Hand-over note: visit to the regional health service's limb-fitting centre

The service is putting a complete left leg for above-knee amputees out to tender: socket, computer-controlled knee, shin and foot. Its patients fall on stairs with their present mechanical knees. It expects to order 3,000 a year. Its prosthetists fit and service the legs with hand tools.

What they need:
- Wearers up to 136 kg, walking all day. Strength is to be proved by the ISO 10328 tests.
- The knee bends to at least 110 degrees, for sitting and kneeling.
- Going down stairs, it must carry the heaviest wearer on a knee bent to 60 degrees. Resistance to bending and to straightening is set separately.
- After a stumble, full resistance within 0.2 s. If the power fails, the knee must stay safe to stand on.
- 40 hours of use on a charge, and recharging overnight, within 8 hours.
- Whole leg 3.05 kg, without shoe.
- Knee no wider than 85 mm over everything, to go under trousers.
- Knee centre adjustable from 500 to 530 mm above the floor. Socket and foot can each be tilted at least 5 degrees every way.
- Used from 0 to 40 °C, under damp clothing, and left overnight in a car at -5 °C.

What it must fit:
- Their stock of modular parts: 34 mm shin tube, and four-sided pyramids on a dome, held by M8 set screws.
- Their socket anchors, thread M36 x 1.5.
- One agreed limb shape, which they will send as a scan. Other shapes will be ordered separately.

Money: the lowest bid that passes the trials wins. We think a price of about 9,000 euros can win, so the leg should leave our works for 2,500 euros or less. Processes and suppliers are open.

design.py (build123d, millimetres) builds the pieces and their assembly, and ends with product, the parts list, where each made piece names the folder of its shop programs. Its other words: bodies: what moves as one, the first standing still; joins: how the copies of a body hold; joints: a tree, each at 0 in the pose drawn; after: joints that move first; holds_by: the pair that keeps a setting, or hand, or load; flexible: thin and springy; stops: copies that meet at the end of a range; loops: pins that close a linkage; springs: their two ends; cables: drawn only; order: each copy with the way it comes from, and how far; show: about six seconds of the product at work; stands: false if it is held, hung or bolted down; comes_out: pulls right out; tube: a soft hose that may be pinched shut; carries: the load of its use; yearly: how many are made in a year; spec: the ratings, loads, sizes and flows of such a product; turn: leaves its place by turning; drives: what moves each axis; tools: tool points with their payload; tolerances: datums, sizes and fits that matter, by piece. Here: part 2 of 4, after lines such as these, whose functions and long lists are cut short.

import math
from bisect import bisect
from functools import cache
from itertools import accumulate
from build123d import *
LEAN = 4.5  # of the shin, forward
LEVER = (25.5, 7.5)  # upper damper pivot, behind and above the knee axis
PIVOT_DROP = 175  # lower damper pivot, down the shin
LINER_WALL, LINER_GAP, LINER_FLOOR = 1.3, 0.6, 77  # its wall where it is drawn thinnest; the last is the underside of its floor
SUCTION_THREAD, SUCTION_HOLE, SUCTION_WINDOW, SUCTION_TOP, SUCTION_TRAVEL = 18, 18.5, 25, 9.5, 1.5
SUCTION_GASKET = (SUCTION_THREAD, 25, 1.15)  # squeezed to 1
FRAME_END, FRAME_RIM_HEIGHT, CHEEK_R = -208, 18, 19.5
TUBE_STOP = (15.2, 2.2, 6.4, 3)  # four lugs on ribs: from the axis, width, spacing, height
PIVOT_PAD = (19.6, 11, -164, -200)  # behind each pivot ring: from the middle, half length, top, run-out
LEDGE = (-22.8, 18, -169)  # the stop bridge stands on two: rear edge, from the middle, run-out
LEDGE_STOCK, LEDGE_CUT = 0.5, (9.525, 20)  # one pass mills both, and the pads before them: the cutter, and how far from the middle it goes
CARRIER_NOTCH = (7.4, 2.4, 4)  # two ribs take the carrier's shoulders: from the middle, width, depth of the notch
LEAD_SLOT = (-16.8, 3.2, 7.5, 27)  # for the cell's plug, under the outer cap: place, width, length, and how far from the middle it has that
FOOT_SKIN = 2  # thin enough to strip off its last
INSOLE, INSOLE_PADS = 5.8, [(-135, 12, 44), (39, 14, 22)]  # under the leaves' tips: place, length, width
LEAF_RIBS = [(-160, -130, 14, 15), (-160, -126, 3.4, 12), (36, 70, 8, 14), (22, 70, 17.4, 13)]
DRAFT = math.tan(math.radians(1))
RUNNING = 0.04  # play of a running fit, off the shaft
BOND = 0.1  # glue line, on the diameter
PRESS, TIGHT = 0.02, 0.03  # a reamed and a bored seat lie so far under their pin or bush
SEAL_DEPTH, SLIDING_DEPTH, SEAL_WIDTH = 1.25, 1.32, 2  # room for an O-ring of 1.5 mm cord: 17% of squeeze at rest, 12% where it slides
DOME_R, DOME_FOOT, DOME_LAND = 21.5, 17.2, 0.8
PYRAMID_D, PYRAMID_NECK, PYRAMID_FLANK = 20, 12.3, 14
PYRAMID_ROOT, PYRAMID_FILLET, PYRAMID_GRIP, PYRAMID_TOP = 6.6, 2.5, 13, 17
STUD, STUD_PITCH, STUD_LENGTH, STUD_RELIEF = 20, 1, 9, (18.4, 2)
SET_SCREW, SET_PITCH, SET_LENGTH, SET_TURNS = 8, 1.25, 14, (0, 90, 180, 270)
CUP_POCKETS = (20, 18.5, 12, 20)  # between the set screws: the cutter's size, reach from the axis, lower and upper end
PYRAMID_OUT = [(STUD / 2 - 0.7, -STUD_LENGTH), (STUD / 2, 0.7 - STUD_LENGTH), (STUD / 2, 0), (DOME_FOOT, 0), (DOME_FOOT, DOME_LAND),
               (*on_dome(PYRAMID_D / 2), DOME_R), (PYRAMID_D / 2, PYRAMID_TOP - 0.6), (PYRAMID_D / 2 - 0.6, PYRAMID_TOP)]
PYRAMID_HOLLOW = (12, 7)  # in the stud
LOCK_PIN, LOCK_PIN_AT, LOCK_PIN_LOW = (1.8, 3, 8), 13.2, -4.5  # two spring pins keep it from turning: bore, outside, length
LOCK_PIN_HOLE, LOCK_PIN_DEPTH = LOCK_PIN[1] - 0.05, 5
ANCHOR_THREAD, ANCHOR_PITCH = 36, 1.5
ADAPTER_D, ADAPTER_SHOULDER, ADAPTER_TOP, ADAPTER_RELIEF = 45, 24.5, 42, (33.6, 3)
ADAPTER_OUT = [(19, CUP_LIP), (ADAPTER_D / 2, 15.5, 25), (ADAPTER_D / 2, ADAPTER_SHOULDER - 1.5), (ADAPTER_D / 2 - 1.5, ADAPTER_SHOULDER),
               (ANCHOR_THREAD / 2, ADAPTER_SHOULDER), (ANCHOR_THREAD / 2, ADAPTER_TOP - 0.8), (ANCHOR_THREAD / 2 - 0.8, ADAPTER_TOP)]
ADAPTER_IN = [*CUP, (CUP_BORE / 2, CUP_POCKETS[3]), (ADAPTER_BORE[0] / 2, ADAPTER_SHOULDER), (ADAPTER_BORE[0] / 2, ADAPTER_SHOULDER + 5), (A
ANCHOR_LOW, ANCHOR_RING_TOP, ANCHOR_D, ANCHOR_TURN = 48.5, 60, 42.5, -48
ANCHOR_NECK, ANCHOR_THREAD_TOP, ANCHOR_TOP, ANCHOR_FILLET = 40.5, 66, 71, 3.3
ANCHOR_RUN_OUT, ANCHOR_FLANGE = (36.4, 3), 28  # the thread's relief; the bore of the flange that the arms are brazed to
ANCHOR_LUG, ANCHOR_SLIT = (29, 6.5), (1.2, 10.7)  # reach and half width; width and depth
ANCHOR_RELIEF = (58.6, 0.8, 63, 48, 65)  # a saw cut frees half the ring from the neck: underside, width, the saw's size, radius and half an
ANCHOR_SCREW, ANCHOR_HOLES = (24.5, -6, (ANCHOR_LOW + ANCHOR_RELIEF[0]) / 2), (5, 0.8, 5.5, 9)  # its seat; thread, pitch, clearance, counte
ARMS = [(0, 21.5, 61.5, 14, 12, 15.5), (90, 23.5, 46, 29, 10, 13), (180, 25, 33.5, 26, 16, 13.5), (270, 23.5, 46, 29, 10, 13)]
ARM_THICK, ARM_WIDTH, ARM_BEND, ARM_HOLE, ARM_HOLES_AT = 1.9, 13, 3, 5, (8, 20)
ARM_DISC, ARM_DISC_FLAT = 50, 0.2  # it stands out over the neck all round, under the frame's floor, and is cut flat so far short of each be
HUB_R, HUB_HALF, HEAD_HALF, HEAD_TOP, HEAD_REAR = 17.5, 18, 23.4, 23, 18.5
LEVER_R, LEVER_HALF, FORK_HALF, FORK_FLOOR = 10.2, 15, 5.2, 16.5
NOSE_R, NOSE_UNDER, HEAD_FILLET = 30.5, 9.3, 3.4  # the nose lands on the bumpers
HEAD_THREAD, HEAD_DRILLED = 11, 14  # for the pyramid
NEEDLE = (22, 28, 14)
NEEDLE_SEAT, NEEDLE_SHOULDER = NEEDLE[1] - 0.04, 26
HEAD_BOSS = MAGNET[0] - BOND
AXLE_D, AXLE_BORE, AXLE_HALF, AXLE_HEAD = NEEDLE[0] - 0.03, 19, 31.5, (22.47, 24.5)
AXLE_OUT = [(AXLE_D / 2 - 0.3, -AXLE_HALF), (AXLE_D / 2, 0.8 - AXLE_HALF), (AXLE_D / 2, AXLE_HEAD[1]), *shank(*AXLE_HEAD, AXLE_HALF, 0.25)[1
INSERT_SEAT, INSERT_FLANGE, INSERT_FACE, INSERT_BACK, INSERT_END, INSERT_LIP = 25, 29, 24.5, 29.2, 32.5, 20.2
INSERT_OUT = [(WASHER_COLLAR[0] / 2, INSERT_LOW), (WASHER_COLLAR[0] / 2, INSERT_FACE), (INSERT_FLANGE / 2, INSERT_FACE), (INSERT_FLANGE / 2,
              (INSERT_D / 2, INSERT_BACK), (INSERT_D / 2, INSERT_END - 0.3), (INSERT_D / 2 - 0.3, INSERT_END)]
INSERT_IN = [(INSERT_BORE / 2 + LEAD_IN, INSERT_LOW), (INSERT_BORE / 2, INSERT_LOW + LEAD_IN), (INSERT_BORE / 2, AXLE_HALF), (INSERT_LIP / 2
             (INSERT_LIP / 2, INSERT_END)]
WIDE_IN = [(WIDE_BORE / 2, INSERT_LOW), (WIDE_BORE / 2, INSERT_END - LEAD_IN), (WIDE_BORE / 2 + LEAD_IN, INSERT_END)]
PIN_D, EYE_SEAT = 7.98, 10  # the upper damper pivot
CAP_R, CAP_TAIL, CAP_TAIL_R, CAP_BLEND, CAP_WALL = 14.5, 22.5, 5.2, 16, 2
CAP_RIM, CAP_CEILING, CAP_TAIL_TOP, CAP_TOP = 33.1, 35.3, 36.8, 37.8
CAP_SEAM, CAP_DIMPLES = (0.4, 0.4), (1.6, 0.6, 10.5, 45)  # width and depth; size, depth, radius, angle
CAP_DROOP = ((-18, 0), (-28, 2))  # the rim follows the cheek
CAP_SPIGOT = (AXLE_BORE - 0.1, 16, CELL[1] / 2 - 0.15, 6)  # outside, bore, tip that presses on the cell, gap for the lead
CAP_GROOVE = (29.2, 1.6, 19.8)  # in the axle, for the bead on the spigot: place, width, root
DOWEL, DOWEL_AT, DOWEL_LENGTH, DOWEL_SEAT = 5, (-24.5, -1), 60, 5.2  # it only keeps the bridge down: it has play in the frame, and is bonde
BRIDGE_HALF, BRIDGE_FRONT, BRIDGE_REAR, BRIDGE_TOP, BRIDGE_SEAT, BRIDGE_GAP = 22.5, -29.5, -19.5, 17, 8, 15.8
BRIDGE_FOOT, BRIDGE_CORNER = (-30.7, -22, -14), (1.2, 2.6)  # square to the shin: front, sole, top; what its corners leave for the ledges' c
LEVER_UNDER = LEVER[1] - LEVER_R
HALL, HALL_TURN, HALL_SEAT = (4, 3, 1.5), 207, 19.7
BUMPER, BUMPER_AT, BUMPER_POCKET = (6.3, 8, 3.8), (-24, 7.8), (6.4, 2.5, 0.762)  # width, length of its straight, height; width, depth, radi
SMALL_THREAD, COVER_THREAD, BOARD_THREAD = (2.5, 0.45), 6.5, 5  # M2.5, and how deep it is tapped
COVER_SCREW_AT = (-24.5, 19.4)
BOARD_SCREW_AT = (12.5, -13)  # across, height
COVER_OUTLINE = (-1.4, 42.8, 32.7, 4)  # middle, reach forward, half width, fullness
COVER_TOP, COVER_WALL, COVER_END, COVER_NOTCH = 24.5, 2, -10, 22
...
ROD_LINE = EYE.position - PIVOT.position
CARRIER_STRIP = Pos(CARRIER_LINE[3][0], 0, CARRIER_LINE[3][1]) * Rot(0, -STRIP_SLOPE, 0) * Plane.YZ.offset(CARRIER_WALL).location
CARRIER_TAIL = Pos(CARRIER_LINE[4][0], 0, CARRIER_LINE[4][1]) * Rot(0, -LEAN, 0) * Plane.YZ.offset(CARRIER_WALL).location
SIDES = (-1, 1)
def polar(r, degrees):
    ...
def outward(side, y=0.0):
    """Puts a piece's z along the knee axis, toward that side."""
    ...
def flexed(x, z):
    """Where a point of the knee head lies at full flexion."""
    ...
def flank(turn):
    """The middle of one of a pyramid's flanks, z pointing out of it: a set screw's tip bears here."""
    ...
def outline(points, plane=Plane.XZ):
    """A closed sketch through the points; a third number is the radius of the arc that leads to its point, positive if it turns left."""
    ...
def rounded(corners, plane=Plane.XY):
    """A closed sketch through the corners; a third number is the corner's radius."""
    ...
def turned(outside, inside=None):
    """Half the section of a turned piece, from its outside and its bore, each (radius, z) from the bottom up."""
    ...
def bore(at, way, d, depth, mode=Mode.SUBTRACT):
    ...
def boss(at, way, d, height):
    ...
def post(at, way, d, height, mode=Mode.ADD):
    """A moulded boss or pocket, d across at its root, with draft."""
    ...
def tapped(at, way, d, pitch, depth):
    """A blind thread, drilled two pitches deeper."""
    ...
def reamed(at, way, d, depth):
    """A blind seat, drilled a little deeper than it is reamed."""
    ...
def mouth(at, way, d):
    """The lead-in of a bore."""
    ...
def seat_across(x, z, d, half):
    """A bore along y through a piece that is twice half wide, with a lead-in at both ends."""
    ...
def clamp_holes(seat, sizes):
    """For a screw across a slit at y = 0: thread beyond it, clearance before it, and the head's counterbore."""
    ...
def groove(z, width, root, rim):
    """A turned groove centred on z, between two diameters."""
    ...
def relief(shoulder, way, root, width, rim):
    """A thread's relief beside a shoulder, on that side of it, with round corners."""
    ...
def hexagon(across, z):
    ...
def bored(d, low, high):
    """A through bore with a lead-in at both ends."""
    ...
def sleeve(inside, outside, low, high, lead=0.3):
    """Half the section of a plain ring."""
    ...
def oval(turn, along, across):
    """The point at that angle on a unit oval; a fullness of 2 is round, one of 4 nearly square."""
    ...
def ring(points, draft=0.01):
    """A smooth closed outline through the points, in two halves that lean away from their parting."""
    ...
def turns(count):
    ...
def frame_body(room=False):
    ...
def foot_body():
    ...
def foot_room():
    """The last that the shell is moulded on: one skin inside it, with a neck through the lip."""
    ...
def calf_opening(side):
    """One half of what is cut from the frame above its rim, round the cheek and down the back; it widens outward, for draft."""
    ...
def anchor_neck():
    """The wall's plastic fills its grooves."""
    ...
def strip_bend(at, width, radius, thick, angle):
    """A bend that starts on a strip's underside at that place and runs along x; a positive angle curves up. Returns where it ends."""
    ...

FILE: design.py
def arm_holes(length, last):
    """Places of the holes along one of an arm's straights; the wall's plastic runs through them."""
    return [length - ARM_WIDTH / 2] if last else [s for s in ARM_HOLES_AT if s + ARM_HOLE < length]


def anchor_disc():
    with BuildSketch() as disc:
        Circle(ARM_DISC / 2)
        for turn, start, *_ in ARMS:
            with Locations(Rot(0, 0, turn) * Pos(start - ARM_DISC_FLAT, 0)):
                Rectangle(ARM_DISC, ARM_DISC, align=(Align.MIN, Align.CENTER), mode=Mode.SUBTRACT)
    return disc.sketch


def make_anchor_arms():
    with BuildPart() as arms:
        with BuildSketch(Plane.XY.offset(ANCHOR_TOP)):
            add(anchor_disc())
            for turn, start, *_ in ARMS:
                Rectangle(start, ARM_WIDTH, turn, (Align.MIN, Align.CENTER))
            Circle(ANCHOR_FLANGE / 2, mode=Mode.SUBTRACT)
        extrude(amount=ARM_THICK)
        for turn, start, *run in ARMS:
            at = Rot(0, 0, turn) * Pos(start, 0, ANCHOR_TOP)
            for angle, length, last in ((*run[:2], False), (*run[2:], True)):
                at = strip_bend(at, ARM_WIDTH, ARM_BEND, ARM_THICK, angle)
                with BuildSketch(Plane(at)) as straight:
                    Rectangle(length, ARM_WIDTH, align=(Align.MIN, Align.CENTER))
                    if last:
                        fillet(straight.vertices().group_by(Axis.X)[-1], ARM_WIDTH / 2 - 0.5)
                    with Locations(*[(s, 0) for s in arm_holes(length, last)]):
                        Circle(ARM_HOLE / 2, mode=Mode.SUBTRACT)
                extrude(amount=ARM_THICK)
                at *= Pos(length, 0, 0)
    return arms.part


def anchor_ring():
    reach, half = ANCHOR_LUG
    with BuildSketch(Plane.XY.offset(ANCHOR_LOW)) as sketch:
        Circle(ANCHOR_D / 2)
        Rectangle(reach, 2 * half, align=(Align.MIN, Align.CENTER))
        fillet(sketch.vertices().group_by(Axis.X)[-1], 1)
        fillet(sketch.vertices().filter_by(lambda v: abs(abs(v.Y) - half) < 0.01 and v.X < ANCHOR_D / 2), ANCHOR_FILLET)
    return sketch.sketch


def make_anchor():
    with BuildPart() as anchor:
        extrude(anchor_ring(), ANCHOR_RING_TOP - ANCHOR_LOW)
        revolve(turned(anchor_neck()), Axis.Z)
        bore((0, 0, ANCHOR_LOW), (0, 0, 1), ANCHOR_FLANGE, ANCHOR_TOP - ANCHOR_LOW)
        bore((0, 0, ANCHOR_LOW), (0, 0, 1), ANCHOR_THREAD, ANCHOR_THREAD_TOP - ANCHOR_LOW)
        bore((0, 0, ANCHOR_THREAD_TOP), (0, 0, 1), *ANCHOR_RUN_OUT)
        mouth((0, 0, ANCHOR_LOW), (0, 0, 1), ANCHOR_THREAD)
        with Locations((0, 0, ANCHOR_LOW)):
            Box(30, *ANCHOR_SLIT, align=(Align.MIN, Align.CENTER, Align.MIN), mode=Mode.SUBTRACT)
        under, width, saw, radius, angle = ANCHOR_RELIEF
        with BuildSketch(Plane.XY.offset(under)):
            SlotArc(CenterArc((0, 0), radius, -angle, 2 * angle, mode=Mode.PRIVATE), saw)
        extrude(amount=width, mode=Mode.SUBTRACT)
        clamp_holes(ANCHOR_SCREW, ANCHOR_HOLES)
    return anchor.part


def set_screw_holes():
    for turn in SET_TURNS:
        at = Plane(flank(turn))
        bore(at.origin, at.z_dir, SET_SCREW, 20)


def cup_pockets():
    """They take out the metal that the set screws don't need."""
    d, reach, low, high = CUP_POCKETS
    for turn in SET_TURNS:
        bore((*polar(reach - d / 2, turn + 45), low), (0, 0, 1), d, high - low)


def lock_pin_holes(top, depth=LOCK_PIN_DEPTH):
    for side in SIDES:
        bore((0, side * LOCK_PIN_AT, top), (0, 0, -1), LOCK_PIN_HOLE, depth)


def make_socket_adapter():
    with BuildPart() as adapter:
        revolve(turned(ADAPTER_OUT, ADAPTER_IN), Axis.Z)
        relief(ADAPTER_SHOULDER, 1, *ADAPTER_RELIEF, ANCHOR_THREAD)
        cup_pockets()
        set_screw_holes()
    return adapter.part


def flank_cut():
    """What one flank takes from the post, seen along it; it runs into the dome with a radius."""
    half, height = PYRAMID_NECK / 2, PYRAMID_TOP - PYRAMID_ROOT + 1
    return [(half + height * math.tan(math.radians(PYRAMID_FLANK)), PYRAMID_TOP + 1), (half, PYRAMID_ROOT, PYRAMID_FILLET), (DOME_FOOT, PYRAMID_ROOT), (DOME_FOOT, PYRAMID_TOP + 1)]


def make_pyramid():
    with BuildPart() as pyramid:
        revolve(turned(PYRAMID_OUT), Axis.Z)
        relief(0, -1, *STUD_RELIEF, STUD)
        bore((0, 0, -STUD_LENGTH), (0, 0, 1), *PYRAMID_HOLLOW)
        for turn in SET_TURNS:
            extrude(rounded(flank_cut(), Plane.XZ.rotated((0, 0, turn))), 15, both=True, mode=Mode.SUBTRACT)
        lock_pin_holes(PYRAMID_ROOT, PYRAMID_ROOT)
    return pyramid.part


# ---- Knee
def head_profile(lever):
    """The knee head from the side: hub and crown, and in the middle also nose and lever."""
    with BuildSketch(Plane.XZ) as sketch:
        Circle(HUB_R)
        Polygon((-HUB_R, 0), (HUB_R, 0), (HEAD_REAR, HEAD_TOP), (-HUB_R, HEAD_TOP), align=None)
        if lever:
            tip = (-math.sqrt(NOSE_R**2 - NOSE_UNDER**2), NOSE_UNDER)
            add(outline([(-HUB_R, NOSE_UNDER), (-HUB_R, HEAD_TOP), (*tip, NOSE_R)], Plane.XY))
            with Locations(LEVER):
                Circle(LEVER_R)
                Rectangle(LEVER[0] / 2, 2 * LEVER_R, align=(Align.MAX, Align.CENTER))
            corners = [(-HUB_R, NOSE_UNDER), (HUB_R, LEVER_UNDER), (HEAD_REAR, LEVER[1] + LEVER_R)]
            fillet([sketch.vertices().sort_by_distance((*c, 0))[0] for c in corners], HEAD_FILLET)
    return sketch.sketch


def make_knee_head():
    with BuildPart() as head:
        extrude(head_profile(False), HUB_HALF, both=True)
        extrude(head_profile(True), LEVER_HALF, both=True)
        boss((0, -HEAD_HALF, 0), (0, 1, 0), HEAD_BOSS, 2 * HEAD_HALF)
        with Locations((FORK_FLOOR, 0, 0)):
            Box(30, 2 * FORK_HALF, 60, align=(Align.MIN, Align.CENTER, Align.CENTER), mode=Mode.SUBTRACT)
        bore((0, -HEAD_HALF, 0), (0, 1, 0), NEEDLE_SHOULDER, 2 * HEAD_HALF)
        for side in SIDES:
            bore((0, side * HEAD_HALF, 0), (0, -side, 0), NEEDLE_SEAT, NEEDLE[2])
            mouth((0, side * HEAD_HALF, 0), (0, -side, 0), NEEDLE_SEAT)
        seat_across(*LEVER, PIN_D - TIGHT, LEVER_HALF)
        bore((0, 0, HEAD_TOP), (0, 0, -1), STUD, HEAD_THREAD)
        bore((0, 0, HEAD_TOP), (0, 0, -1), STUD - STUD_PITCH, HEAD_DRILLED)
        mouth((0, 0, HEAD_TOP), (0, 0, -1), STUD)
        lock_pin_holes(HEAD_TOP)
    return head.part


def make_knee_axle():
    with BuildPart() as axle:
        revolve(turned(AXLE_OUT, bored(AXLE_BORE, -AXLE_HALF, AXLE_HALF)), Axis.Z)
        for side in SIDES:
            groove(side * CAP_GROOVE[0], CAP_GROOVE[1], AXLE_BORE - 1, CAP_GROOVE[2])
    return axle.part


def make_knee_insert():
    with BuildPart() as insert:
        revolve(turned(INSERT_OUT, INSERT_IN), Axis.Z)
    return insert.part


def make_wide_insert():
    with BuildPart() as insert:
        revolve(turned(INSERT_OUT, WIDE_IN), Axis.Z)
    return insert.part


def lead_slot(grow=0.0):
    """It widens outward, for draft."""
    x, width, length, inner = LEAD_SLOT
    with BuildPart() as slot:
        with BuildSketch(Plane(outward(-1, inner))):
            with Locations((x, 0)):
                RectangleRounded(width + 2 * grow, length + 2 * grow, 1 + grow)
        extrude(amount=8, taper=-3)
    return slot.part


def knee_frame_outside():
    """As cast, without the spigot."""
    slot = LEVEL * lead_slot()
    with BuildPart() as frame:
        add(frame_body())
        for side in SIDES:
            add(calf_opening(side), mode=Mode.SUBTRACT)
        add(slot, mode=Mode.SUBTRACT)
    return frame.part


def in_corner(side, rows):
    """A drafted block in a front corner of the frame, from rows of height, rear edge and inner edge."""
    return Solid.make_loft([Wire.make_polygon([(u, side * v, z) for u, v in ((-50, y), (x, y), (x, 35), (-50, 35))]) for z, x, y in rows], ruled=True)

def bridge_ledge(side):
    """As cast. The bridge's sole stands on it, and the pad on its front takes the push of the lever at full flexion."""
    (rear, inner, low), (front, sole, top) = LEDGE, BRIDGE_FOOT
    cast = sole + LEDGE_STOCK
    ledge = in_corner(side, [(z, rear + (cast - z) * DRAFT, inner + (z - cast) * DRAFT) for z in (cast, low)])
    return ledge + in_corner(side, [(z, front + LEDGE_STOCK + (cast - z) * DRAFT, inner + (z - cast) * DRAFT) for z in (top - 1, cast)])


def carrier_rib(side):
    """Its notch takes one of the carrier's shoulders, and widens upward."""
    y, width, depth = CARRIER_NOTCH
    x, _, z = (LEVEL * CARRIER_STRIP * Pos(0, CARRIER_SHOULDER - 0.4, -CARRIER_WALL / 2)).position
    half, top = CARRIER_WALL / 2 + 0.05, z + depth
    with BuildPart() as rib:
        with BuildSketch(Plane.XY.offset(top)):
            with Locations((x + half + 1.7, side * y)):
                Rectangle(15, width, align=(Align.MAX, Align.CENTER))
        extrude(amount=FRAME_END + 3 - top, taper=-0.8)
        extrude(outline([(x - half, z), (x + half, z), (x + half + 0.2, top), (x - half - 0.5, top)]), 15, both=True, mode=Mode.SUBTRACT)
    return rib.part


def knee_frame_room():
    (inner, width, spacing, height), (pad, half, pad_top, pad_low) = TUBE_STOP, PIVOT_PAD
    with BuildPart() as room:
        add(frame_body(True))
        for side in SIDES:
            add([bridge_ledge(side), carrier_rib(side)], mode=Mode.SUBTRACT)
            with BuildSketch(Plane.XY.offset(pad_top)):
                with Locations((0, side * (pad + 6))):
                    RectangleRounded(2 * half, 12, 3)
            extrude(amount=pad_low - pad_top, taper=-0.6, mode=Mode.SUBTRACT)
            with BuildSketch(Plane.XY.offset(TUBE_TOP + TUBE_PUSH + height)):
                with Locations(*[(end * spacing / 2, side * (inner + 5)) for end in SIDES]):
                    Rectangle(width, 10)
            extrude(amount=-25, taper=-0.6, mode=Mode.SUBTRACT)
    return room.part


def clamp_slit():
    width, floor, saw, stop = CLAMP_SLIT
    with BuildSketch(Plane.XZ) as cut:
        with Locations((floor + saw, stop - saw)):
            SlotCenterToCenter(2 * saw, 2 * saw, 90)
    extrude(cut.sketch, width / 2, both=True, mode=Mode.SUBTRACT)


def make_knee_frame():
    with BuildPart() as frame:
        add(knee_frame_outside())
        revolve(turned(SPIGOT_OUT), Axis.Z)
        add(knee_frame_room(), mode=Mode.SUBTRACT)
        revolve(turned(SPIGOT_IN), Axis.Z, mode=Mode.SUBTRACT)
        clamp_slit()
        (front, sole, top), (cutter, reach) = BRIDGE_FOOT, LEDGE_CUT
        with BuildSketch(Plane.XY.offset(sole)):
            with Locations((front + cutter / 2, 0)):
                SlotCenterToCenter(2 * reach, cutter, 90)
        extrude(amount=top - sole, mode=Mode.SUBTRACT)
        bore((0, -40, 0), (0, 1, 0), INSERT_SEAT, 80)
        bore((0, -INSERT_BACK, 0), (0, 1, 0), INSERT_FLANGE + 0.4, 2 * INSERT_BACK)  # both inserts stop on a spot face
        bore((0, -40, -PIVOT_DROP), (0, 1, 0), RING_BORE, 80)
        for side in SIDES:
            bore((0, side * RING_SEAT, -PIVOT_DROP), (0, side, 0), RING_D + 0.5, 4)
        bore((LEVEL * Pos(DOWEL_AT[0], -40, DOWEL_AT[1])).position, (0, 1, 0), DOWEL_SEAT, 80)
    return frame.part


def drop_outline(inset, z):
    """The cap's outline: a disc with a tail that covers the dowel."""
    r, tail = CAP_R - inset, CAP_TAIL_R - inset
    with BuildSketch(Plane.XY.offset(z)) as sketch:
        Circle(r)
        with Locations((-CAP_TAIL / 2, 0)):
            SlotCenterToCenter(CAP_TAIL, 2 * tail)
        fillet(sketch.vertices().filter_by(lambda v: abs(math.hypot(v.X, v.Y) - r) < 0.01 and abs(abs(v.Y) - tail) < 0.01), CAP_BLEND + inset)
    return sketch.sketch


def axis_cap_outside():
    (x0, _), (x1, droop) = CAP_DROOP
    (width, depth), (dimple, sunk, radius, angle) = CAP_SEAM, CAP_DIMPLES
    low, seam = CAP_RIM - droop, CAP_R - 0.8
    with BuildPart() as cap:
        loft([drop_outline(0, low), drop_outline(0.3, CAP_TAIL_TOP)], ruled=True)
        revolve(turned([(CAP_R - 0.8, CAP_TAIL_TOP), (CAP_R - 2, CAP_TOP)]), Axis.Z)
        revolve(outline([(seam, CAP_TAIL_TOP), (seam + width / 2, CAP_TAIL_TOP - depth), (seam + width, CAP_TAIL_TOP)]), Axis.Z, mode=Mode.SUBTRACT)
        for side in SIDES:
            post((*polar(side * radius, angle), CAP_TOP), (0, 0, -1), dimple, sunk, Mode.SUBTRACT)
        extrude(outline([(x1, low), (x0, CAP_RIM), (20, CAP_RIM), (20, low - 1), (x1, low - 1)]), 20, both=True, mode=Mode.SUBTRACT)
    return cap.part


def axis_cap_room():
    with BuildPart() as room:
        loft([drop_outline(CAP_WALL - 0.1, 30), drop_outline(CAP_WALL + 0.1, CAP_CEILING)], ruled=True)
    return room.part


def make_axis_cap():
    outside, inside, tip, gap = CAP_SPIGOT
    with BuildPart() as cap:
        add(axis_cap_outside())
        add(axis_cap_room(), mode=Mode.SUBTRACT)
        r, crest, edge = outside / 2, CAP_GROOVE[2] / 2 - 0.05, CAP_GROOVE[0] + CAP_GROOVE[1] / 2
        bead = [(r - 0.05, edge - 1.6), (crest, edge - 0.6), (crest, edge - 0.2), (r, edge)]
        spigot = outline([(inside / 2 + 0.2, tip), (r - 0.6, tip), *bead, (r + 0.06, CAP_CEILING), (inside / 2, CAP_CEILING)])
        skip = math.degrees(math.asin(gap / outside))
        revolve(Rot(0, 0, skip - 180) * spigot, Axis.Z, 360 - 2 * skip)
    return cap.part


def bridge_profile():
    """As extruded. Its top carries the bumpers, its toe stops the lever at full flexion, and the flat between them takes the Hall element."""
    seat, along = Vector(polar(HALL_SEAT, HALL_TURN)), Vector(polar(3.5, HALL_TURN + 90))
    toe, heel = flexed(21.3, LEVER_UNDER), flexed(27, LEVER_UNDER)
    points = [(BRIDGE_FRONT, BRIDGE_TOP), (BRIDGE_FRONT, -24.8), (-20.4, -24.2), (-20, -22), heel, toe, tuple(seat + along)[:2], tuple(seat - along)[:2],
              (-HUB_R - 0.5, -3.5), (-HUB_R - 0.5, 4.5), (BRIDGE_REAR, BRIDGE_SEAT), (BRIDGE_REAR, BRIDGE_TOP)]
    return [(round(x, 2), round(z, 2)) for x, z in points]


def bridge_foot():
    """The front of the bridge's foot, seen along the shin."""
    front, (deep, wide) = BRIDGE_FOOT[0], BRIDGE_CORNER
    side = [(front, BRIDGE_HALF - wide), (front + 2 * deep, BRIDGE_HALF + wide)]
    return [*((x, -y) for x, y in side[::-1]), *side]


def make_stop_bridge():
    sole = Plane(Rot(0, -LEAN, 0) * Pos(0, 0, BRIDGE_FOOT[1]))
    with BuildPart() as bridge:
        extrude(outline(bridge_profile()), BRIDGE_HALF, both=True)
        split(bisect_by=sole)
        extrude(outline([*bridge_foot(), (-40, 30), (-40, -30)], sole), BRIDGE_FOOT[2] - BRIDGE_FOOT[1], dir=sole.z_dir, mode=Mode.SUBTRACT)
        with Locations((BUMPER_AT[0], 0, BRIDGE_SEAT)):
            Box(20, 2 * BRIDGE_GAP, 20, align=(Align.CENTER, Align.CENTER, Align.MIN), mode=Mode.SUBTRACT)
        seat_across(*DOWEL_AT, DOWEL - PRESS, BRIDGE_HALF)
        with BuildSketch(Plane.XY.offset(BRIDGE_SEAT)):
            with Locations(*[(BUMPER_AT[0], side * BUMPER_AT[1]) for side in SIDES]):
                SlotCenterToCenter(BUMPER[1], BUMPER_POCKET[0], 90)
        extrude(amount=-BUMPER_POCKET[1], mode=Mode.SUBTRACT)
        fillet(bridge.edges(Select.LAST).group_by(Axis.Z)[0], BUMPER_POCKET[2])
        for side in SIDES:
            tapped((COVER_SCREW_AT[0], side * COVER_SCREW_AT[1], BRIDGE_TOP), (0, 0, -1), *SMALL_THREAD, COVER_THREAD)
            tapped((BRIDGE_FRONT, side * BOARD_SCREW_AT[0], BOARD_SCREW_AT[1]), (1, 0, 0), *SMALL_THREAD, BOARD_THREAD)
    return bridge.part


def make_bumper():
    width, straight, height = BUMPER
    with BuildPart() as bumper:
        with BuildSketch(Plane.XY.offset(height)):
            SlotCenterToCenter(straight, width, 90)
        extrude(amount=-height, taper=1)
        fillet(bumper.edges().group_by(Axis.Z)[0], BUMPER_POCKET[2])
    return bumper.part


def cover_ring(z, inset, **lean):
    middle, reach, half, full = COVER_OUTLINE
    return ring([(middle + u * (reach - inset), v * (half - inset), z) for u, v in (oval(t + math.pi / 2, full, 2) for t in turns(32))], **lean)


def cover_trim(end, notch, low):
    """Cuts a top piece off behind, and round the pyramid's dome."""
    extrude(outline([(end + 0.3, low), (60, low), (60, low + 15), (end, low + 15)]), 40, both=True, mode=Mode.SUBTRACT)
    post((0, 0, low + 15), (0, 0, -1), 2 * notch + 0.3, 15, Mode.SUBTRACT)


def top_cover_outside():
    rim = COVER_RIM
    with BuildPart() as cover:
        add(Solid.make_loft([cover_ring(rim, 0), cover_ring(COVER_TOP - 1, 0.3), cover_ring(COVER_TOP, 1.3)], ruled=True))
        cover_trim(COVER_END, COVER_NOTCH, rim - 2)
        with BuildSketch(Plane.XY.offset(rim - 2)):
            RectangleRounded(2 * HUB_R + 2, 2 * HUB_HALF + 2, 1.5)
            RectangleRounded(2 * COVER_NOTCH, 2 * LEVER_HALF + 1, 1.5)  # for the nose
        extrude(amount=10, taper=-1, mode=Mode.SUBTRACT)
    return cover.part


def top_cover_room():
    with BuildPart() as room:
        add(Solid.make_loft([cover_ring(FRAME_RIM_HEIGHT - 1, COVER_WALL - 0.1, draft=0), cover_ring(COVER_TOP - COVER_WALL, COVER_WALL + 0.4, draft=0)], ruled=True))
        fillet(room.edges().group_by(Axis.Z)[-1], COVER_FILLET)
    return room.part


def cover_boss(x, y, d):
    """It hangs from the cover's ceiling, with draft and a radius at its root."""
    ceiling, r = COVER_TOP - COVER_WALL, COVER_BOSS_FILLET
    side = [(d / 2 - (ceiling - BRIDGE_TOP) * DRAFT, BRIDGE_TOP), (d / 2, ceiling - r), (d / 2 + r, ceiling, -r)]
    revolve(Pos(x, y) * turned(side), Axis((x, y, 0), (0, 0, 1)))


def make_top_cover():
    with BuildPart() as cover:
        add(top_cover_outside())
        add(top_cover_room(), mode=Mode.SUBTRACT)
        for side in SIDES:
            x, y = COVER_SCREW_AT[0], side * COVER_SCREW_AT[1]
            cover_boss(x, y, COVER_BOSS)
            post((x, y, COVER_TOP), (0, 0, -1), COVER_POCKET, COVER_TOP - COVER_SEAT, Mode.SUBTRACT)
            bore((x, y, COVER_SEAT), (0, 0, -1), 2.8, COVER_SEAT - BRIDGE_TOP)
        cover_boss(JACK_AT, 0, JACK[0] + 3)
        post((JACK_AT, 0, COVER_TOP), (0, 0, -1), JACK[0] + 3 * BOND, COVER_TOP - BRIDGE_TOP, Mode.SUBTRACT)
    return cover.part


def make_charging_plug():
    (tip, width, thick), (hinge, gap, left) = PLUG_TAB, PLUG_HINGE
    with BuildPart() as plug:
        add(Solid.make_loft([cover_ring(COVER_TOP, 1.6), cover_ring(COVER_TOP + PLUG_THICK - 1.5, 1.7), cover_ring(COVER_TOP + PLUG_THICK, 4)], ruled=True))
        cover_trim(PLUG_END, PLUG_NOTCH, COVER_TOP - 1)
        with BuildSketch(Plane.XY.offset(COVER_TOP)):
            with Locations((tip, 0)):
                RectangleRounded(12, width, 4, align=(Align.MIN, Align.CENTER))
        extrude(amount=thick)
        top, floor = COVER_TOP + PLUG_THICK, COVER_TOP + left
        extrude(outline([(hinge - 0.4, floor), (hinge + 0.4, floor), (hinge + gap / 2, top), (hinge - gap / 2, top)]), 40, both=True, mode=Mode.SUBTRACT)
        # One peg stops the socket and two the screws' pockets; each grips with a ring
        for x, y, d, length in ((JACK_AT, 0, JACK[2], 4), *((COVER_SCREW_AT[0], side * COVER_SCREW_AT[1], COVER_POCKET, 1.8) for side in SIDES)):
            r = d / 2
            peg = turned([(r - 0.4, -length), (r + PLUG_GRIP, -0.7 * length), (r + PLUG_GRIP, -0.4 * length), (r, 0)])
            revolve(Pos(x, y, COVER_TOP) * peg, Axis((x, y, 0), (0, 0, 1)))
    return plug.part


def carrier_face(shift):
    """The carrier's line from the side, so far behind its front face."""
    points = [Vector(p) for p in CARRIER_LINE]
    normals = [Vector(a.Y - b.Y, b.X - a.X).normalized() for a, b in zip(points, points[1:])]
    mitres = [(m + n) / (1 + m.dot(n)) for m, n in zip([normals[0], *normals], [*normals, normals[-1]])]
    return [tuple(p + m * shift)[:2] for p, m in zip(points, mitres)]


def rib_outline(at, length, width):
    with BuildSketch(Plane(at)) as sketch:
        SlotOverall(length, width, 90)
    return sketch.sketch


def make_carrier():
    edge, strip = [(half, up) for up, half in CARRIER_WIDTHS], Plane(CARRIER_STRIP)
    (_, insert, depth), (rib, width, height, low, high) = BOARD_INSERT, CARRIER_RIBS
    with BuildPart() as carrier:
        extrude(outline(carrier_face(0) + carrier_face(CARRIER_WALL)[::-1]), 20, both=True)
        extrude(outline(edge + [(-y, z) for y, z in edge[::-1]], strip), 40, both=True, mode=Mode.INTERSECT)
        for side in SIDES:
            bore(Vector(BRIDGE_FRONT - CARRIER_WALL / 2, side * BOARD_SCREW_AT[0], BOARD_SCREW_AT[1]) - strip.z_dir * 2, strip.z_dir, 3, 4)
        with BuildSketch(strip.offset(-CARRIER_WALL)):
            with Locations(*[(side * rib, (low + high) / 2) for side in SIDES]):
                SlotOverall(high - low, width, 90)
        extrude(amount=-height, taper=2)
        tall, upper, lower = TAIL_RIBS
        for side in SIDES:
            root, crest = (CARRIER_TAIL * Pos(side * rib, -(upper + lower) / 2, -out) for out in (CARRIER_WALL / 2, CARRIER_WALL + tall))
            loft([rib_outline(root, lower - upper, width + 0.1), rib_outline(crest, lower - upper - 2, width - 0.2)])
        for y in VALVE_BOARD_SCREWS:
            at = strip.from_local_coords((0, VALVE_BOARD_AT + y, 0))
            post(at, strip.z_dir, 2 * insert, VALVE_BOARD_LIFT)
            post(at, -strip.z_dir, 2 * insert, depth + 0.1 - VALVE_BOARD_LIFT)
            bore(at + strip.z_dir, -strip.z_dir, insert - 0.04, depth + 2)
    return carrier.part


def make_main_board():
    (width, height), corner = MAIN_BOARD, MAIN_BOARD_CORNER
    with BuildPart() as board:
        with BuildSketch() as sketch:
            Rectangle(width, height)
            chamfer(sketch.vertices().group_by(Axis.Y)[0], corner)
            with Locations(*[(side * BOARD_SCREW_AT[0], BOARD_SCREW_AT[1] - MAIN_BOARD_AT) for side in SIDES]):
                Circle(2.7 / 2, mode=Mode.SUBTRACT)
        extrude(amount=BOARD_THICK)
    return board.part


def make_valve_board():
    width, low, high = VALVE_BOARD
    with BuildPart() as board:
        with BuildSketch():
            with Locations((0, (low + high) / 2)):
                Rectangle(width, high - low)
            with Locations(*[(0, y) for y in VALVE_BOARD_SCREWS]):
                Circle(2.4 / 2, mode=Mode.SUBTRACT)
        extrude(amount=BOARD_THICK)
    return board.part


# ---- Damper
def oil_ways():
    """Each cross drilling: mouth, direction, depth. A plug shuts every mouth."""
    return [
        ((BODY_REAR, VALVE_Y, FLEXION_WAY), (-1, 0, 0), BODY_REAR - 5),  # lower chamber to flexion valve
        ((BODY_REAR, 0, UPPER_WAY), (-1, 0, 0), BODY_REAR - 9),  # upper chamber to riser
        ((VALVE_X, -BODY_HALF, EXTENSION_WAY), (0, 1, 0), BODY_HALF),  # riser to extension valve
        ((VALVE_X, BODY_HALF, RETURN_WAY), (0, -1, 0), BODY_HALF + VALVE_Y),  # both valves to the return
        ((VALVE_X, 0, BLOCK_LOW), (0, 0, 1), CHECK_LOW - BLOCK_LOW + 1),  # the return, up to the riser's check valve
        ((BODY_REAR, 0, RESERVOIR_WAY), (-1, 0, 0), BODY_REAR - 8),  # the return to the reservoir
    ]


def make_damper_body():
    (nose, pitch, _), (lead, slope) = MOTOR_NOSE, SPOOL_LEAD_IN
    with BuildPart() as body:
        extrude(rounded(BODY_SECTION, Plane.XY.offset(BLOCK_LOW)), BODY_TOP - BLOCK_LOW)
        boss((0, 0, BODY_LOW), (0, 0, 1), BODY_BOSS, BLOCK_LOW - BODY_LOW)
        drop = BLOCK_BEVEL / math.tan(math.radians(BEVEL_ANGLE))
        step = [(BLOCK_FRONT, BLOCK_TOP), (BODY_REAR - BLOCK_BEVEL, BLOCK_TOP), (BODY_REAR, BLOCK_TOP - drop), (BODY_REAR, BODY_TOP), (BLOCK_FRONT, BODY_TOP)]
        extrude(outline(step), BODY_HALF, both=True, mode=Mode.SUBTRACT)
        bore((0, 0, BODY_TOP), (0, 0, -1), BORE, BODY_TOP - FLOOR)
        tapped((0, 0, BODY_TOP), (0, 0, -1), GLAND_THREAD, 1, GLAND_GRIP)
        bore((0, 0, BODY_LOW), (0, 0, 1), RESERVOIR_SEAT, CEILING - BODY_LOW)
        tapped((0, 0, BODY_LOW), (0, 0, 1), RESERVOIR_THREAD, 1, RESERVOIR_TAPPED)
        mouth((0, 0, BODY_TOP), (0, 0, -1), GLAND_THREAD)
        mouth((0, 0, BODY_LOW), (0, 0, 1), RESERVOIR_THREAD)
        mouth((0, 0, BODY_TOP - GLAND_GRIP - 2), (0, 0, -1), BORE)
        mouth((0, 0, BODY_LOW + RESERVOIR_TAPPED + 2), (0, 0, 1), RESERVOIR_SEAT)
        for x, valve in ((CHECK_AT, CHECK), (RELIEF_AT, RELIEF)):
            reamed((x, 0, CEILING), (0, 0, 1), *valve[:2])
            bore((x, 0, CEILING), (0, 0, 1), OIL_WAY, FLOOR - CEILING)
        reamed((VALVE_X, 0, BLOCK_TOP), (0, 0, -1), CHECK[0], BLOCK_TOP - CHECK_LOW)
        tapped((VALVE_X, 0, BLOCK_TOP), (0, 0, -1), FILL_SCREW[0], 1, FILL_THREAD)
        for side in SIDES:
            reamed((VALVE_X, side * VALVE_Y, BLOCK_LOW), (0, 0, 1), SPOOL_D, SPOOL_BORE_TOP - BLOCK_LOW)
            tapped((VALVE_X, side * VALVE_Y, BLOCK_LOW), (0, 0, 1), nose, pitch, MOTOR_THREAD)
            with Locations((VALVE_X, side * VALVE_Y, BLOCK_LOW + MOTOR_THREAD + 2 * pitch)):
                Cone(lead / 2, SPOOL_D / 2, (lead - SPOOL_D) / 2 / math.tan(math.radians(slope)), align=(Align.CENTER, Align.CENTER, Align.MIN), mode=Mode.SUBTRACT)
            bore((BODY_REAR, side * VALVE_Y, STOP_HEIGHT), (-1, 0, 0), STOP_PIN[0] - PRESS, BODY_REAR - VALVE_X)
            tapped((BODY_REAR, side * GUARD_SCREW_AT[0], GUARD_SCREW_AT[1]), (-1, 0, 0), *SMALL_THREAD, GUARD_THREAD)
        for at, way, depth in oil_ways():
            bore(at, way, OIL_WAY, depth)
        bore((*THERMISTOR_AT, BLOCK_LOW), (0, 0, 1), THERMISTOR[0] + BOND, THERMISTOR[1])
    return body.part


def make_gland():
    d, r, depth = GLAND_KEY_HOLES
    with BuildPart() as gland:
        revolve(turned(GLAND_OUT, bored(ROD_GUIDE, GLAND_LOW, GLAND_TOP)), Axis.Z)
        groove(BODY_TOP - GLAND_RELIEF[1] / 2, GLAND_RELIEF[1], GLAND_RELIEF[0], GLAND_THREAD + 1)
        groove(GLAND_SEAL, SEAL_WIDTH, BORE - 2 * SEAL_DEPTH, BORE)
        groove(*ROD_SEAL_GROOVE, ROD_D - 1, ROD_SEAL[1])
        groove(WIPER, SEAL_WIDTH, ROD_D - 1, WIPER_ROOT)
        for side in SIDES:
            bore((side * r, 0, GLAND_STEP), (0, 0, -1), d, depth)
    return gland.part


def rod_profile():
    r, eye, low = (ROD_D - RUNNING) / 2, ROD_LINE.length, PISTON_TOP - PISTON_LENGTH + 0.3
    return [(ROD_STUD / 2 - 0.6, low), (ROD_STUD / 2, low + 0.6), (ROD_STUD / 2, PISTON_TOP), (r - 0.3, PISTON_TOP), (r, PISTON_TOP + 1),
            (r, eye - math.sqrt(EYE_R**2 - r * r)), (EYE_R, eye, EYE_R), (3, eye + math.sqrt(EYE_R**2 - 9), EYE_R)]


def make_piston_rod():
    with BuildPart() as rod:
        revolve(turned(rod_profile()), Axis.Z)
        groove(PISTON_TOP - ROD_RELIEF[1] / 2, ROD_RELIEF[1], ROD_RELIEF[0], ROD_D)
        for side in SIDES:
            bore((0, side * ROD_D / 2, ROD_LINE.length), (0, side, 0), 2 * EYE_R, EYE_R)
        seat_across(0, ROD_LINE.length, EYE_SEAT, ROD_D / 2)
    return rod.part


def make_piston():
    low, (d, r, depth) = PISTON_TOP - PISTON_LENGTH, PISTON_KEY_HOLES
    with BuildPart() as piston:
        revolve(turned(PISTON_OUT, [(ROD_STUD / 2, low), (ROD_STUD / 2, PISTON_TOP)]), Axis.Z)
        groove(low + PISTON_LENGTH / 2, *GLIDE_GROOVE, BORE)
        for side in SIDES:
            bore((side * r, 0, low), (0, 0, 1), d, depth)
    return piston.part


def make_reservoir():
    across, along, _, half = TRUNNION
    waist = RESERVOIR_THREAD_LOW - half
    with BuildPart() as reservoir:
        revolve(turned(RESERVOIR_OUT), Axis.Z)
        groove(half + waist / 2, waist, RESERVOIR_D, RESERVOIR_THREAD + 1)
        groove(*RESERVOIR_SEAL, RESERVOIR_THREAD)
        with BuildSketch(Plane.XY.offset(-half)):
            Circle(TRUNNION[2])
            Rectangle(across, along, mode=Mode.SUBTRACT)
        extrude(amount=2 * half, mode=Mode.SUBTRACT)
        bore((0, 0, RESERVOIR_TOP), (0, 0, -1), RESERVOIR_BORE, RESERVOIR_TOP - RESERVOIR_STEP)
        bore((0, 0, RESERVOIR_TOP), (0, 0, -1), SPRING_ROOM, RESERVOIR_TOP - RESERVOIR_FLOOR)
        mouth((0, 0, RESERVOIR_TOP), (0, 0, -1), RESERVOIR_BORE)
        seat_across(0, 0, JOURNAL - TIGHT, along / 2)
        bore((0, 0, RESERVOIR_FLOOR), (0, 0, -1), RESERVOIR_VENT, RESERVOIR_FLOOR - RESERVOIR_NOSE[1])  # vents the spring's room
    return reservoir.part


def make_lock_nut():
    """It locks the reservoir once the trunnion is turned square to the valve block."""
    d, flats, height = LOCK_NUT
    with BuildPart() as nut:
        revolve(sleeve(RESERVOIR_THREAD, d, -height, 0), Axis.Z)
        Box(flats, d, 2 * height, mode=Mode.INTERSECT)
    return nut.part


def make_reservoir_piston():
    with BuildPart() as piston:
        revolve(turned(FLOAT_OUT), Axis.Z)
        groove(*FLOAT_SEAL, RESERVOIR_BORE)
    return piston.part


def make_reservoir_spring():
    with BuildPart() as spring:
        Cylinder(SPRING["outer"] / 2, SPRING["fitted_length"], align=(Align.CENTER, Align.CENTER, Align.MIN))
        bore((0, 0, 0), (0, 0, 1), SPRING["outer"] - 2 * SPRING["wire"], SPRING["fitted_length"])
    return spring.part

def spool_ports():
    """Height and turn of the two pairs of opposed ports. The flexion valve uses the lower pair, the extension valve the upper; both drain at the waist."""
    return [(FLEXION_WAY + PORT_RISE, 0), (EXTENSION_WAY + PORT_RISE, 90)]


def spool_holes():
    """Each cross hole: height, turn, size."""
    return [*((z, turn, SPOOL_PORT) for z, turn in spool_ports()), (RETURN_WAY, 90, SPOOL_PORT), (DRAIN[0], 0, DRAIN_HOLE)]


def metering_floor():
    """Radius of a slit's floor, whose centre lies off the spool's axis."""
    _, offset, angle = METERING
    return math.dist(polar(SPOOL_OUT[1][0], angle), (-offset, 0))


def spool_flat():
    """The step's face at the open valve: its turn, and how far it lies beyond the axis."""
    (d, length, chamfer), turn = STOP_PIN, (180 - VALVE_TURN) / 2
    along, across = polar(1, turn)
    return turn, (BODY_REAR - length + chamfer - VALVE_X) * across - d / 2 * along


def make_valve_spool():
    (width, offset, _), (under, *ring_groove), (flat_turn, beyond) = METERING, BALANCE, spool_flat()
    with BuildPart() as spool:
        revolve(turned(SPOOL_OUT), Axis.Z)
        groove(*SPOOL_SEAL, SPOOL_D)
        groove(*DRAIN, SPOOL_D)
        groove(RETURN_WAY, SPOOL_WAIST[1], SPOOL_WAIST[0], SPOOL_D)
        bore((0, 0, SPOOL_TOP), (0, 0, -1), SPOOL_BORE, SPOOL_TOP - SPOOL_FLOOR)
        for z, turn, d in spool_holes():
            bore((*polar(-SPOOL_D, turn), z), (*polar(1, turn), 0), d, 2 * SPOOL_D)
        for z, turn in spool_ports():
            groove(z - PORT_RISE + under, *ring_groove, SPOOL_D)
            for half_turn in (0, 180):
                with BuildSketch(Plane.XY.offset(z).rotated((0, 0, turn + half_turn))):
                    Rectangle(SPOOL_D, SPOOL_D, align=(Align.MIN, Align.MAX))
                    with Locations((-offset, 0)):
                        Circle(metering_floor(), mode=Mode.SUBTRACT)
                extrude(amount=width / 2, both=True, mode=Mode.SUBTRACT)
        with Locations(Rot(0, 0, flat_turn) * Pos(0, -beyond, SPOOL_TOP)):
            Box(2 * SPOOL_D, SPOOL_D, SPOOL_STEP, align=(Align.CENTER, Align.MAX, Align.MAX), mode=Mode.SUBTRACT)
        with Locations((0, 0, SPOOL_LOW)):
            Box(SPOOL_D, SPOOL_SLOT[0], 2 * SPOOL_SLOT[1], mode=Mode.SUBTRACT)
    return spool.part


def guard_body(inset):
    outlines = []
    for k, (z, rear, corner) in enumerate(GUARD_ROWS):
        half, shift = BODY_HALF + 0.2 + GUARD_WALL - inset, (-inset, 0, -inset)[k]
        corners = [(5, -half - 0.4), (rear - inset, -half, corner - inset), (rear - inset, half, corner - inset), (5, half + 0.4)]
        plane = Plane.XY.offset(z + shift) if k != 2 else Plane((rear, 0, z + shift), (1, 0, -0.03), (0.03, 0, 1)).shift_origin(Axis.Z)
        outlines.append(rounded(corners, plane).face().outer_wire())
    return Solid.make_loft(outlines, ruled=True)


def guard_end():
    """The plane of the guard's lower edge, which falls toward the front."""
    height, lean = GUARD_END
    return Plane(Pos(GUARD_ROWS[0][1], 0, height) * Rot(0, -lean, 0))


def make_damper_guard():
    with BuildPart() as guard:
        add(guard_body(0))
        add(guard_body(GUARD_WALL), mode=Mode.SUBTRACT)
        split(bisect_by=Plane.YZ.offset(GUARD_EDGE))
        split(bisect_by=guard_end())
        for side in SIDES:
            at = (BODY_REAR, side * GUARD_SCREW_AT[0], GUARD_SCREW_AT[1])
            boss(at, (1, 0, 0), 5, 0.5)
            bore(at, (1, 0, 0), 2.8, 4)
    return guard.part


def make_pivot_ring():
    with BuildPart() as insert:
        revolve(turned(RING_OUT, RING_IN), Axis.Z)
    return insert.part


def make_pivot_pin():
    d, pitch, depth = PIN_THREAD
    with BuildPart() as pin:
        revolve(turned(PIN_OUT), Axis.Z)
        bore((0, 0, PIN_TOP), (0, 0, -1), d - pitch, PIN_TOP - PIN_TIP)
        bore((0, 0, PIN_TOP), (0, 0, -1), d, depth)
    return pin.part


def make_pivot_cap():
    r, barb, lip, low, crown = RING_LIP[0] / 2 - 0.02, RING_ROOM / 2 - 0.03, RING_LIP[1], PIN_TOP + 0.3, 0.7
    with BuildPart() as cap:
        revolve(outline([(0, low), (r - 0.2, low), (barb, lip - 0.2), (barb, lip), (r, lip), (r, RING_TOP), (0, RING_TOP + crown, (r * r + crown**2) / (2 * crown))]), Axis.Z)
        with Locations((0, -PRY_NOTCH[1], lip)):
            Box(PRY_NOTCH[0], r, 3, align=(Align.CENTER, Align.MAX, Align.MIN), mode=Mode.SUBTRACT)
    return cap.part


# ---- Shin
def clamp_section():
    reach, half = CLAMP_LUG[:2]
    with BuildSketch(Plane.XY.offset(CLAMP_LOW)) as sketch:
        Circle(CLAMP_D / 2)
        Rectangle(reach, 2 * half, align=(Align.MIN, Align.CENTER))
        fillet(sketch.vertices().group_by(Axis.X)[-1], 3)
    return sketch.sketch


def make_tube_clamp():
    with BuildPart() as clamp:
        extrude(clamp_section(), FRAME_END - CLAMP_LOW)
        revolve(turned(CLAMP_OUT, CLAMP_IN), Axis.Z, mode=Mode.INTERSECT)
        clamp_slit()
        for seat in CLAMP_SCREWS:
            clamp_holes(seat, CLAMP_HOLES)
    return clamp.part


def ticks():
    """The length scale on the tube's front: height and length of each tick."""
    lowest, step, count, short, long = TICKS
    return [(lowest + k * step, short if k % 5 else long) for k in range(count)]


def tick_arc(length):
    """The radius on which the cutter's centre crosses the tube. The tick's floor is a little flatter than the tube, and runs out at both ends."""
    r, half = TUBE_OUT[0][0], length / 2
    rise = r - TICK_DEPTH - math.sqrt(r**2 - half**2)
    return (half**2 + rise**2) / (2 * rise) + TICK_CUTTER / 2


def make_shin_tube():
    front = TICK_DEPTH - TUBE_OUT[0][0] - TICK_CUTTER / 2
    with BuildPart() as tube:
        revolve(turned(TUBE_OUT, TUBE_IN), Axis.Z)
        for z, length in ticks():
            with Locations((front + tick_arc(length), 0, z)):
                Torus(tick_arc(length), TICK_CUTTER / 2, mode=Mode.SUBTRACT)
    return tube.part


def make_pyramid_receiver():
    with BuildPart() as receiver:
        revolve(turned(RECEIVER_OUT, RECEIVER_IN), Axis.Z)
        cup_pockets()
        set_screw_holes()
    return receiver.part


# ---- Foot
ON_BLOCK = LEVEL * Pos(0, 0, -ANKLE_HEIGHT)  # the foot's frame, seen from the ankle block
BLOCK_OUT = [(BLOCK_D / 2, -BLOCK_LENGTH), (BLOCK_D / 2, -BLOCK_CHAMFER), (BLOCK_D / 2 - BLOCK_CHAMFER, 0)]
# The underside of the main leaf, where its bend ends: x toward the toes' tips is negative
TOE = Pos(LEAF_X - LEAF_BEND[1], 0, LEAF_BEND[0]) * Rot(0, LEAF_BEND[2] - 90, 0) * Pos(0, 0, -LEAF_BEND[1] - LEAF_THICK)
# The underside of the heel leaf, where its bend ends
HEEL = TOE * Pos(-HEEL_SEAT[0], 0, -HEEL_THICK - HEEL_BEND[0]) * Rot(0, HEEL_BEND[1], 0) * Pos(0, 0, HEEL_BEND[0])


def block_nose():
    """What is cut from the front of the ankle block."""
    return rounded([*BLOCK_NOSE, (-35, BLOCK_NOSE[-1][1]), (-35, BLOCK_NOSE[0][1])], Plane(LEVEL * Plane.XZ.location))


def make_ankle_block():
    with BuildPart() as block:
        revolve(turned(BLOCK_OUT), Axis.Z)
        tapped((0, 0, 0), (0, 0, -1), STUD, STUD_PITCH, BLOCK_THREAD)
        mouth((0, 0, 0), (0, 0, -1), STUD)
        lock_pin_holes(0)
        extrude(block_nose(), BLOCK_D, both=True, mode=Mode.SUBTRACT)
        seat = Plane(LEVEL * Pos(LEAF_X, 0, -BLOCK_FLANGE) * Plane.XZ.location)
        extrude(rounded([(0, 0, BLOCK_FILLET), (0, -BLOCK_LENGTH), (BLOCK_D, -BLOCK_LENGTH), (BLOCK_D, 0)], seat), BLOCK_D, both=True, mode=Mode.SUBTRACT)
        for z in ANKLE_BOLTS:
            at = Plane(ON_BLOCK * Pos(LEAF_X, 0, z))
            tapped(at.origin, -at.x_dir, *BOLT_THREAD)
        d, x, y, floor = BLOCK_HOLLOWS
        for at in (Plane(LEVEL * Pos(x, side * y, floor)) for side in SIDES):
            bore(at.origin, -at.z_dir, d, BLOCK_LENGTH)
    return block.part


def leaf_taper(at, taper, way):
    """Thins a leaf from above; way is -1 toward the toes."""
    (start, thick), (end, _) = taper[0], taper[-1]
    extrude(outline([(way * s, t) for s, t in [*taper, (end, thick + 1), (start, thick + 1)]], Plane(at * Plane.XZ.location)), 30, both=True, mode=Mode.SUBTRACT)


def toe_outline():
    """The main leaf from its bend to the split toe."""
    length, ball, split_length, gap = LEAF_TOE
    side = [(0, LEAF_WAIST / 2), (-HEEL_SCREWS[0], ball / 2, 60), (-length, LEAF_TIP / 2, 10), (-length, gap / 2 + 3, 2)]
    gap = gap / 2 + 3
    return [*side, (split_length - length, gap, gap - 0.2), (split_length - length, -gap, gap - 0.2), *[(c[0], -c[1], *c[2:]) for c in side[::-1]]]


def heel_outline():
    half, tip = HEEL_WIDTH / 2, HEEL_TIP / 2
    return [(0, -half), (14, -half, 60), (HEEL_LENGTH, -tip, 10), (HEEL_LENGTH, tip, 10), (14, half, 60), (0, half)]


def heel_seats(height):
    """The places of the heel's two screws, so far over the main leaf's underside."""
    return [TOE * Pos(-HEEL_SCREWS[0], side * HEEL_SCREWS[1], height) for side in SIDES]


def leaf_section(share):
    """The main leaf across its bend, so far from the waist toward the upright."""
    _, radius, angle = LEAF_BEND
    at = TOE * Pos(0, 0, radius + LEAF_THICK) * Rot(0, -share * angle, 0) * Pos(0, 0, -radius - LEAF_THICK)
    with BuildSketch(Plane(at * Plane.YZ.location)) as section:
        Rectangle(LEAF_WAIST + share * (LEAF_WIDTH - LEAF_WAIST), LEAF_THICK, align=(Align.CENTER, Align.MIN))
    return section.sketch


def make_main_leaf():
    start = LEAF_BEND[0]
    with BuildPart() as leaf:
        extrude(rounded(toe_outline(), Plane(TOE)), LEAF_THICK, dir=Plane(TOE).z_dir)
        leaf_taper(TOE, LEAF_TAPER, -1)
        loft([leaf_section(k / 12) for k in range(13)])
        half = LEAF_WIDTH / 2
        extrude(rounded([(-half, start), (half, start), (half, LEAF_TOP, LEAF_CORNER), (-half, LEAF_TOP, LEAF_CORNER)], Plane.YZ.offset(LEAF_X)), LEAF_THICK, dir=(1, 0, 0))
        extrude(outline([(LEAF_X, LEAF_TOP - LEAF_CHAMFER), (LEAF_X + LEAF_CHAMFER, LEAF_TOP), (LEAF_X, LEAF_TOP)]), half, both=True, mode=Mode.SUBTRACT)
        for z in ANKLE_BOLTS:
            bore((LEAF_X, 0, z), (1, 0, 0), BOLT_HOLE, LEAF_THICK)
        for z in LEAF_HOLES[2]:
            for side in SIDES:
                bore((LEAF_X, side * LEAF_HOLES[1], z), (1, 0, 0), LEAF_HOLES[0], LEAF_THICK)
        for at in map(Plane, heel_seats(0)):
            bore(at.origin, at.z_dir, HEEL_HOLE, LEAF_THICK)
    return leaf.part


def make_heel_leaf():
    (rear, front), half, under = HEEL_SEAT, HEEL_WIDTH / 2, TOE * Pos(0, 0, -HEEL_THICK)
    with BuildPart() as leaf:
        extrude(rounded(heel_outline(), Plane(HEEL)), HEEL_THICK, dir=Plane(HEEL).z_dir)
        leaf_taper(HEEL, HEEL_TAPER, 1)
        strip_bend(under * Pos(-rear, 0, 0), HEEL_WIDTH, HEEL_BEND[0], HEEL_THICK, -HEEL_BEND[1])
        extrude(rounded([(-rear, -half), (-rear, half), (-front, half, 2 * LEAF_CORNER), (-front, -half, 2 * LEAF_CORNER)], Plane(under)), HEEL_THICK, dir=Plane(under).z_dir)
        for at in map(Plane, heel_seats(-HEEL_THICK)):
            bore(at.origin, at.z_dir, HEEL_HOLE, HEEL_THICK)
    return leaf.part


def make_backing_plate():
    width, height, thick, corner = BACKING
    with BuildPart() as plate:
        with BuildSketch():
            RectangleRounded(width, height, corner)
            with GridLocations(0, ANKLE_BOLTS[0] - ANKLE_BOLTS[1], 1, 2):
                Circle(BOLT_HOLE / 2, mode=Mode.SUBTRACT)
        extrude(amount=thick)
    return plate.part


@cache
def foot_last():
    leaves = make_main_leaf(), make_heel_leaf()
    with BuildPart() as last:
        add(foot_room())
        for x, length, width in INSOLE_PADS:
            with Locations((x, 0, INSOLE)):
                Box(length, width, INSOLE, align=(Align.CENTER, Align.CENTER, Align.MAX), mode=Mode.SUBTRACT)
        for front, rear, y, height in LEAF_RIBS:
            for side in SIDES:
                rib = Solid.make_box(rear - front, FOOT_SKIN, height, Plane((front, side * y - FOOT_SKIN / 2, 0)))
                add(rib.cut(*leaves), mode=Mode.SUBTRACT)
    return last.part


def make_foot_shell():
    with BuildPart() as shell:
        add(foot_body())
        add(foot_last(), mode=Mode.SUBTRACT)
    return shell.part


# ---- Bought parts
def make_screw(d, length, head, height, key, button=False):
    r = head / 2
    top = [(r, 0.15 * height), (0.62 * key, height, 0.55 * head)] if button else [(r, height - 0.1 * d), (r - 0.1 * d, height)]
    with BuildPart() as screw:
        revolve(turned([(0.38 * d, -length), (d / 2, 0.12 * d - length), (d / 2, 0), (r, 0), *top]), Axis.Z)
        extrude(hexagon(key, height), -0.55 * height, mode=Mode.SUBTRACT)
    return screw.part


def make_board_insert():
    with BuildPart() as insert:
        bore((0, 0, 0), (0, 0, -1), *BOARD_INSERT[1:], Mode.ADD)
        bore((0, 0, 0), (0, 0, -1), BOARD_INSERT[0], BOARD_INSERT[2])
    return insert.part


def make_set_screw(d, length):
    with BuildPart() as screw:
        revolve(turned([(d / 2 - 0.6, -length), (d / 2, 0.6 - length), (d / 2, 0)]), Axis.Z)
        extrude(hexagon(d / 2, 0), -0.39 * length, mode=Mode.SUBTRACT)
    return screw.part


def make_ankle_bolt():
    with BuildPart() as bolt:
        extrude(hexagon(13, 0), 5.3)
        revolve(turned([(6.5, 0), (7.6, 0.8), (7.6, 4.5), (6.5, 5.3)]), Axis.Z, mode=Mode.INTERSECT)
        revolve(turned([(3.4, -30), (4, -29.4), (4, 0)]), Axis.Z)
    return bolt.part


def make_heel_nut():
    with BuildPart() as nut:
        extrude(hexagon(10, 0), 5.2)
        revolve(turned([(5, 0), (5.8, 0.62), (5.8, 4.58), (5, 5.2)]), Axis.Z, mode=Mode.INTERSECT)
        revolve(turned([(4.7, 5.2), (4, 7)]), Axis.Z)
        bore((0, 0, 0), (0, 0, 1), 6, 7)
    return nut.part


def make_ring(inside, outside, length, lead=0.1):
    """A bush, bearing, washer, dowel or other plain round part, standing on z = 0."""
    with BuildPart() as part:
        revolve(sleeve(inside, outside, 0, length, lead), Axis.Z)
    return part.part


def make_o_ring(inside, cord):
    with BuildPart() as seal:
        Torus((inside + cord) / 2, cord / 2)
    return seal.part


def make_rod_seal():
    """Its two lips point toward the oil, and stand a little proud of rod and groove."""
    inside, outside, height = ROD_SEAL
    near, far = inside / 2, outside / 2
    lips = [(near + 0.4, 0), (near + 0.8, height / 2), (far - 0.8, height / 2), (far - 0.4, 0)]
    with BuildPart() as seal:
        revolve(outline([(near + 0.05, height), (near + 0.05, height / 2), (near - 0.25, 0.3), *lips, (far + 0.25, 0.3), (far, height / 2), (far, height)]), Axis.Z)
    return seal.part


def make_piston_seal():
    """Its ends overlap in a step, so that it springs over the piston and still seals."""
    inside, outside, width = GLIDE_RING
    step = [(-2, 0), (-1.8, 0), (-1.8, width / 2), (2, width / 2), (2, width), (1.8, width), (1.8, width / 2 + 0.04), (-2, width / 2 + 0.04)]
    with BuildPart() as seal:
        revolve(sleeve(inside, outside, 0, width, 0.2), Axis.Z)
        extrude(outline(step), outside, mode=Mode.SUBTRACT)
    return seal.part


def make_suction_valve():
    r, flange = SUCTION_THREAD / 2, SUCTION_GASKET[1] / 2
    with BuildPart() as valve:
        revolve(turned([(9, -3), (flange, -1.8), (flange, -1), (r, -1), (r, SUCTION_TOP - 0.6), (r - 0.6, SUCTION_TOP)],
                       [(6, -3), (6, 2), (2.5, 2), (2.5, 6), (6, 6), (6, SUCTION_TOP)]), Axis.Z)
    return valve.part


def make_suction_button():
    """The valve's poppet, with the button that lifts it; its spring isn't drawn."""
    under = 6 + SUCTION_TRAVEL
    with BuildPart() as button:
        revolve(turned([(5, 0.5), (5, 2), (1.5, 2), (1.5, under), (5.9, under), (5.9, SUCTION_TOP + 1.2), (5, SUCTION_TOP + 2)]), Axis.Z)
    return button.part


def make_suction_nut():
    with BuildPart() as nut:
        revolve(sleeve(SUCTION_THREAD, SUCTION_WINDOW - 0.2, LINER_WALL, SUCTION_TOP, 0.4), Axis.Z)
        with Locations((0, 0, SUCTION_TOP)):
            Box(SUCTION_WINDOW, 2.5, 3, mode=Mode.SUBTRACT)
    return nut.part


def make_cartridge(d, length, passage):
    """A check or relief valve."""
    with BuildPart() as valve:
        revolve(sleeve(0, d + PRESS, 0, length, 0.2), Axis.Z)
        bore((0, 0, 0), (0, 0, 1), passage, 2)
        bore((0, 0, length), (0, 0, -1), passage, 2)
    return valve.part


def make_servomotor():
    (d, length), (nose, _, nose_length) = MOTOR, MOTOR_NOSE
    with BuildPart() as motor:
        revolve(turned([(d / 2 - 0.5, -length), (d / 2, 0.5 - length), (d / 2, 0), (nose / 2, 0), (nose / 2, nose_length)]), Axis.Z)
        for z in (-12, -30):  # between gearhead, motor and encoder
            groove(z, 0.5, d - 0.6, d)
        bore((0, 0, nose_length), (0, 0, -1), 3.05, 8)
    return motor.part
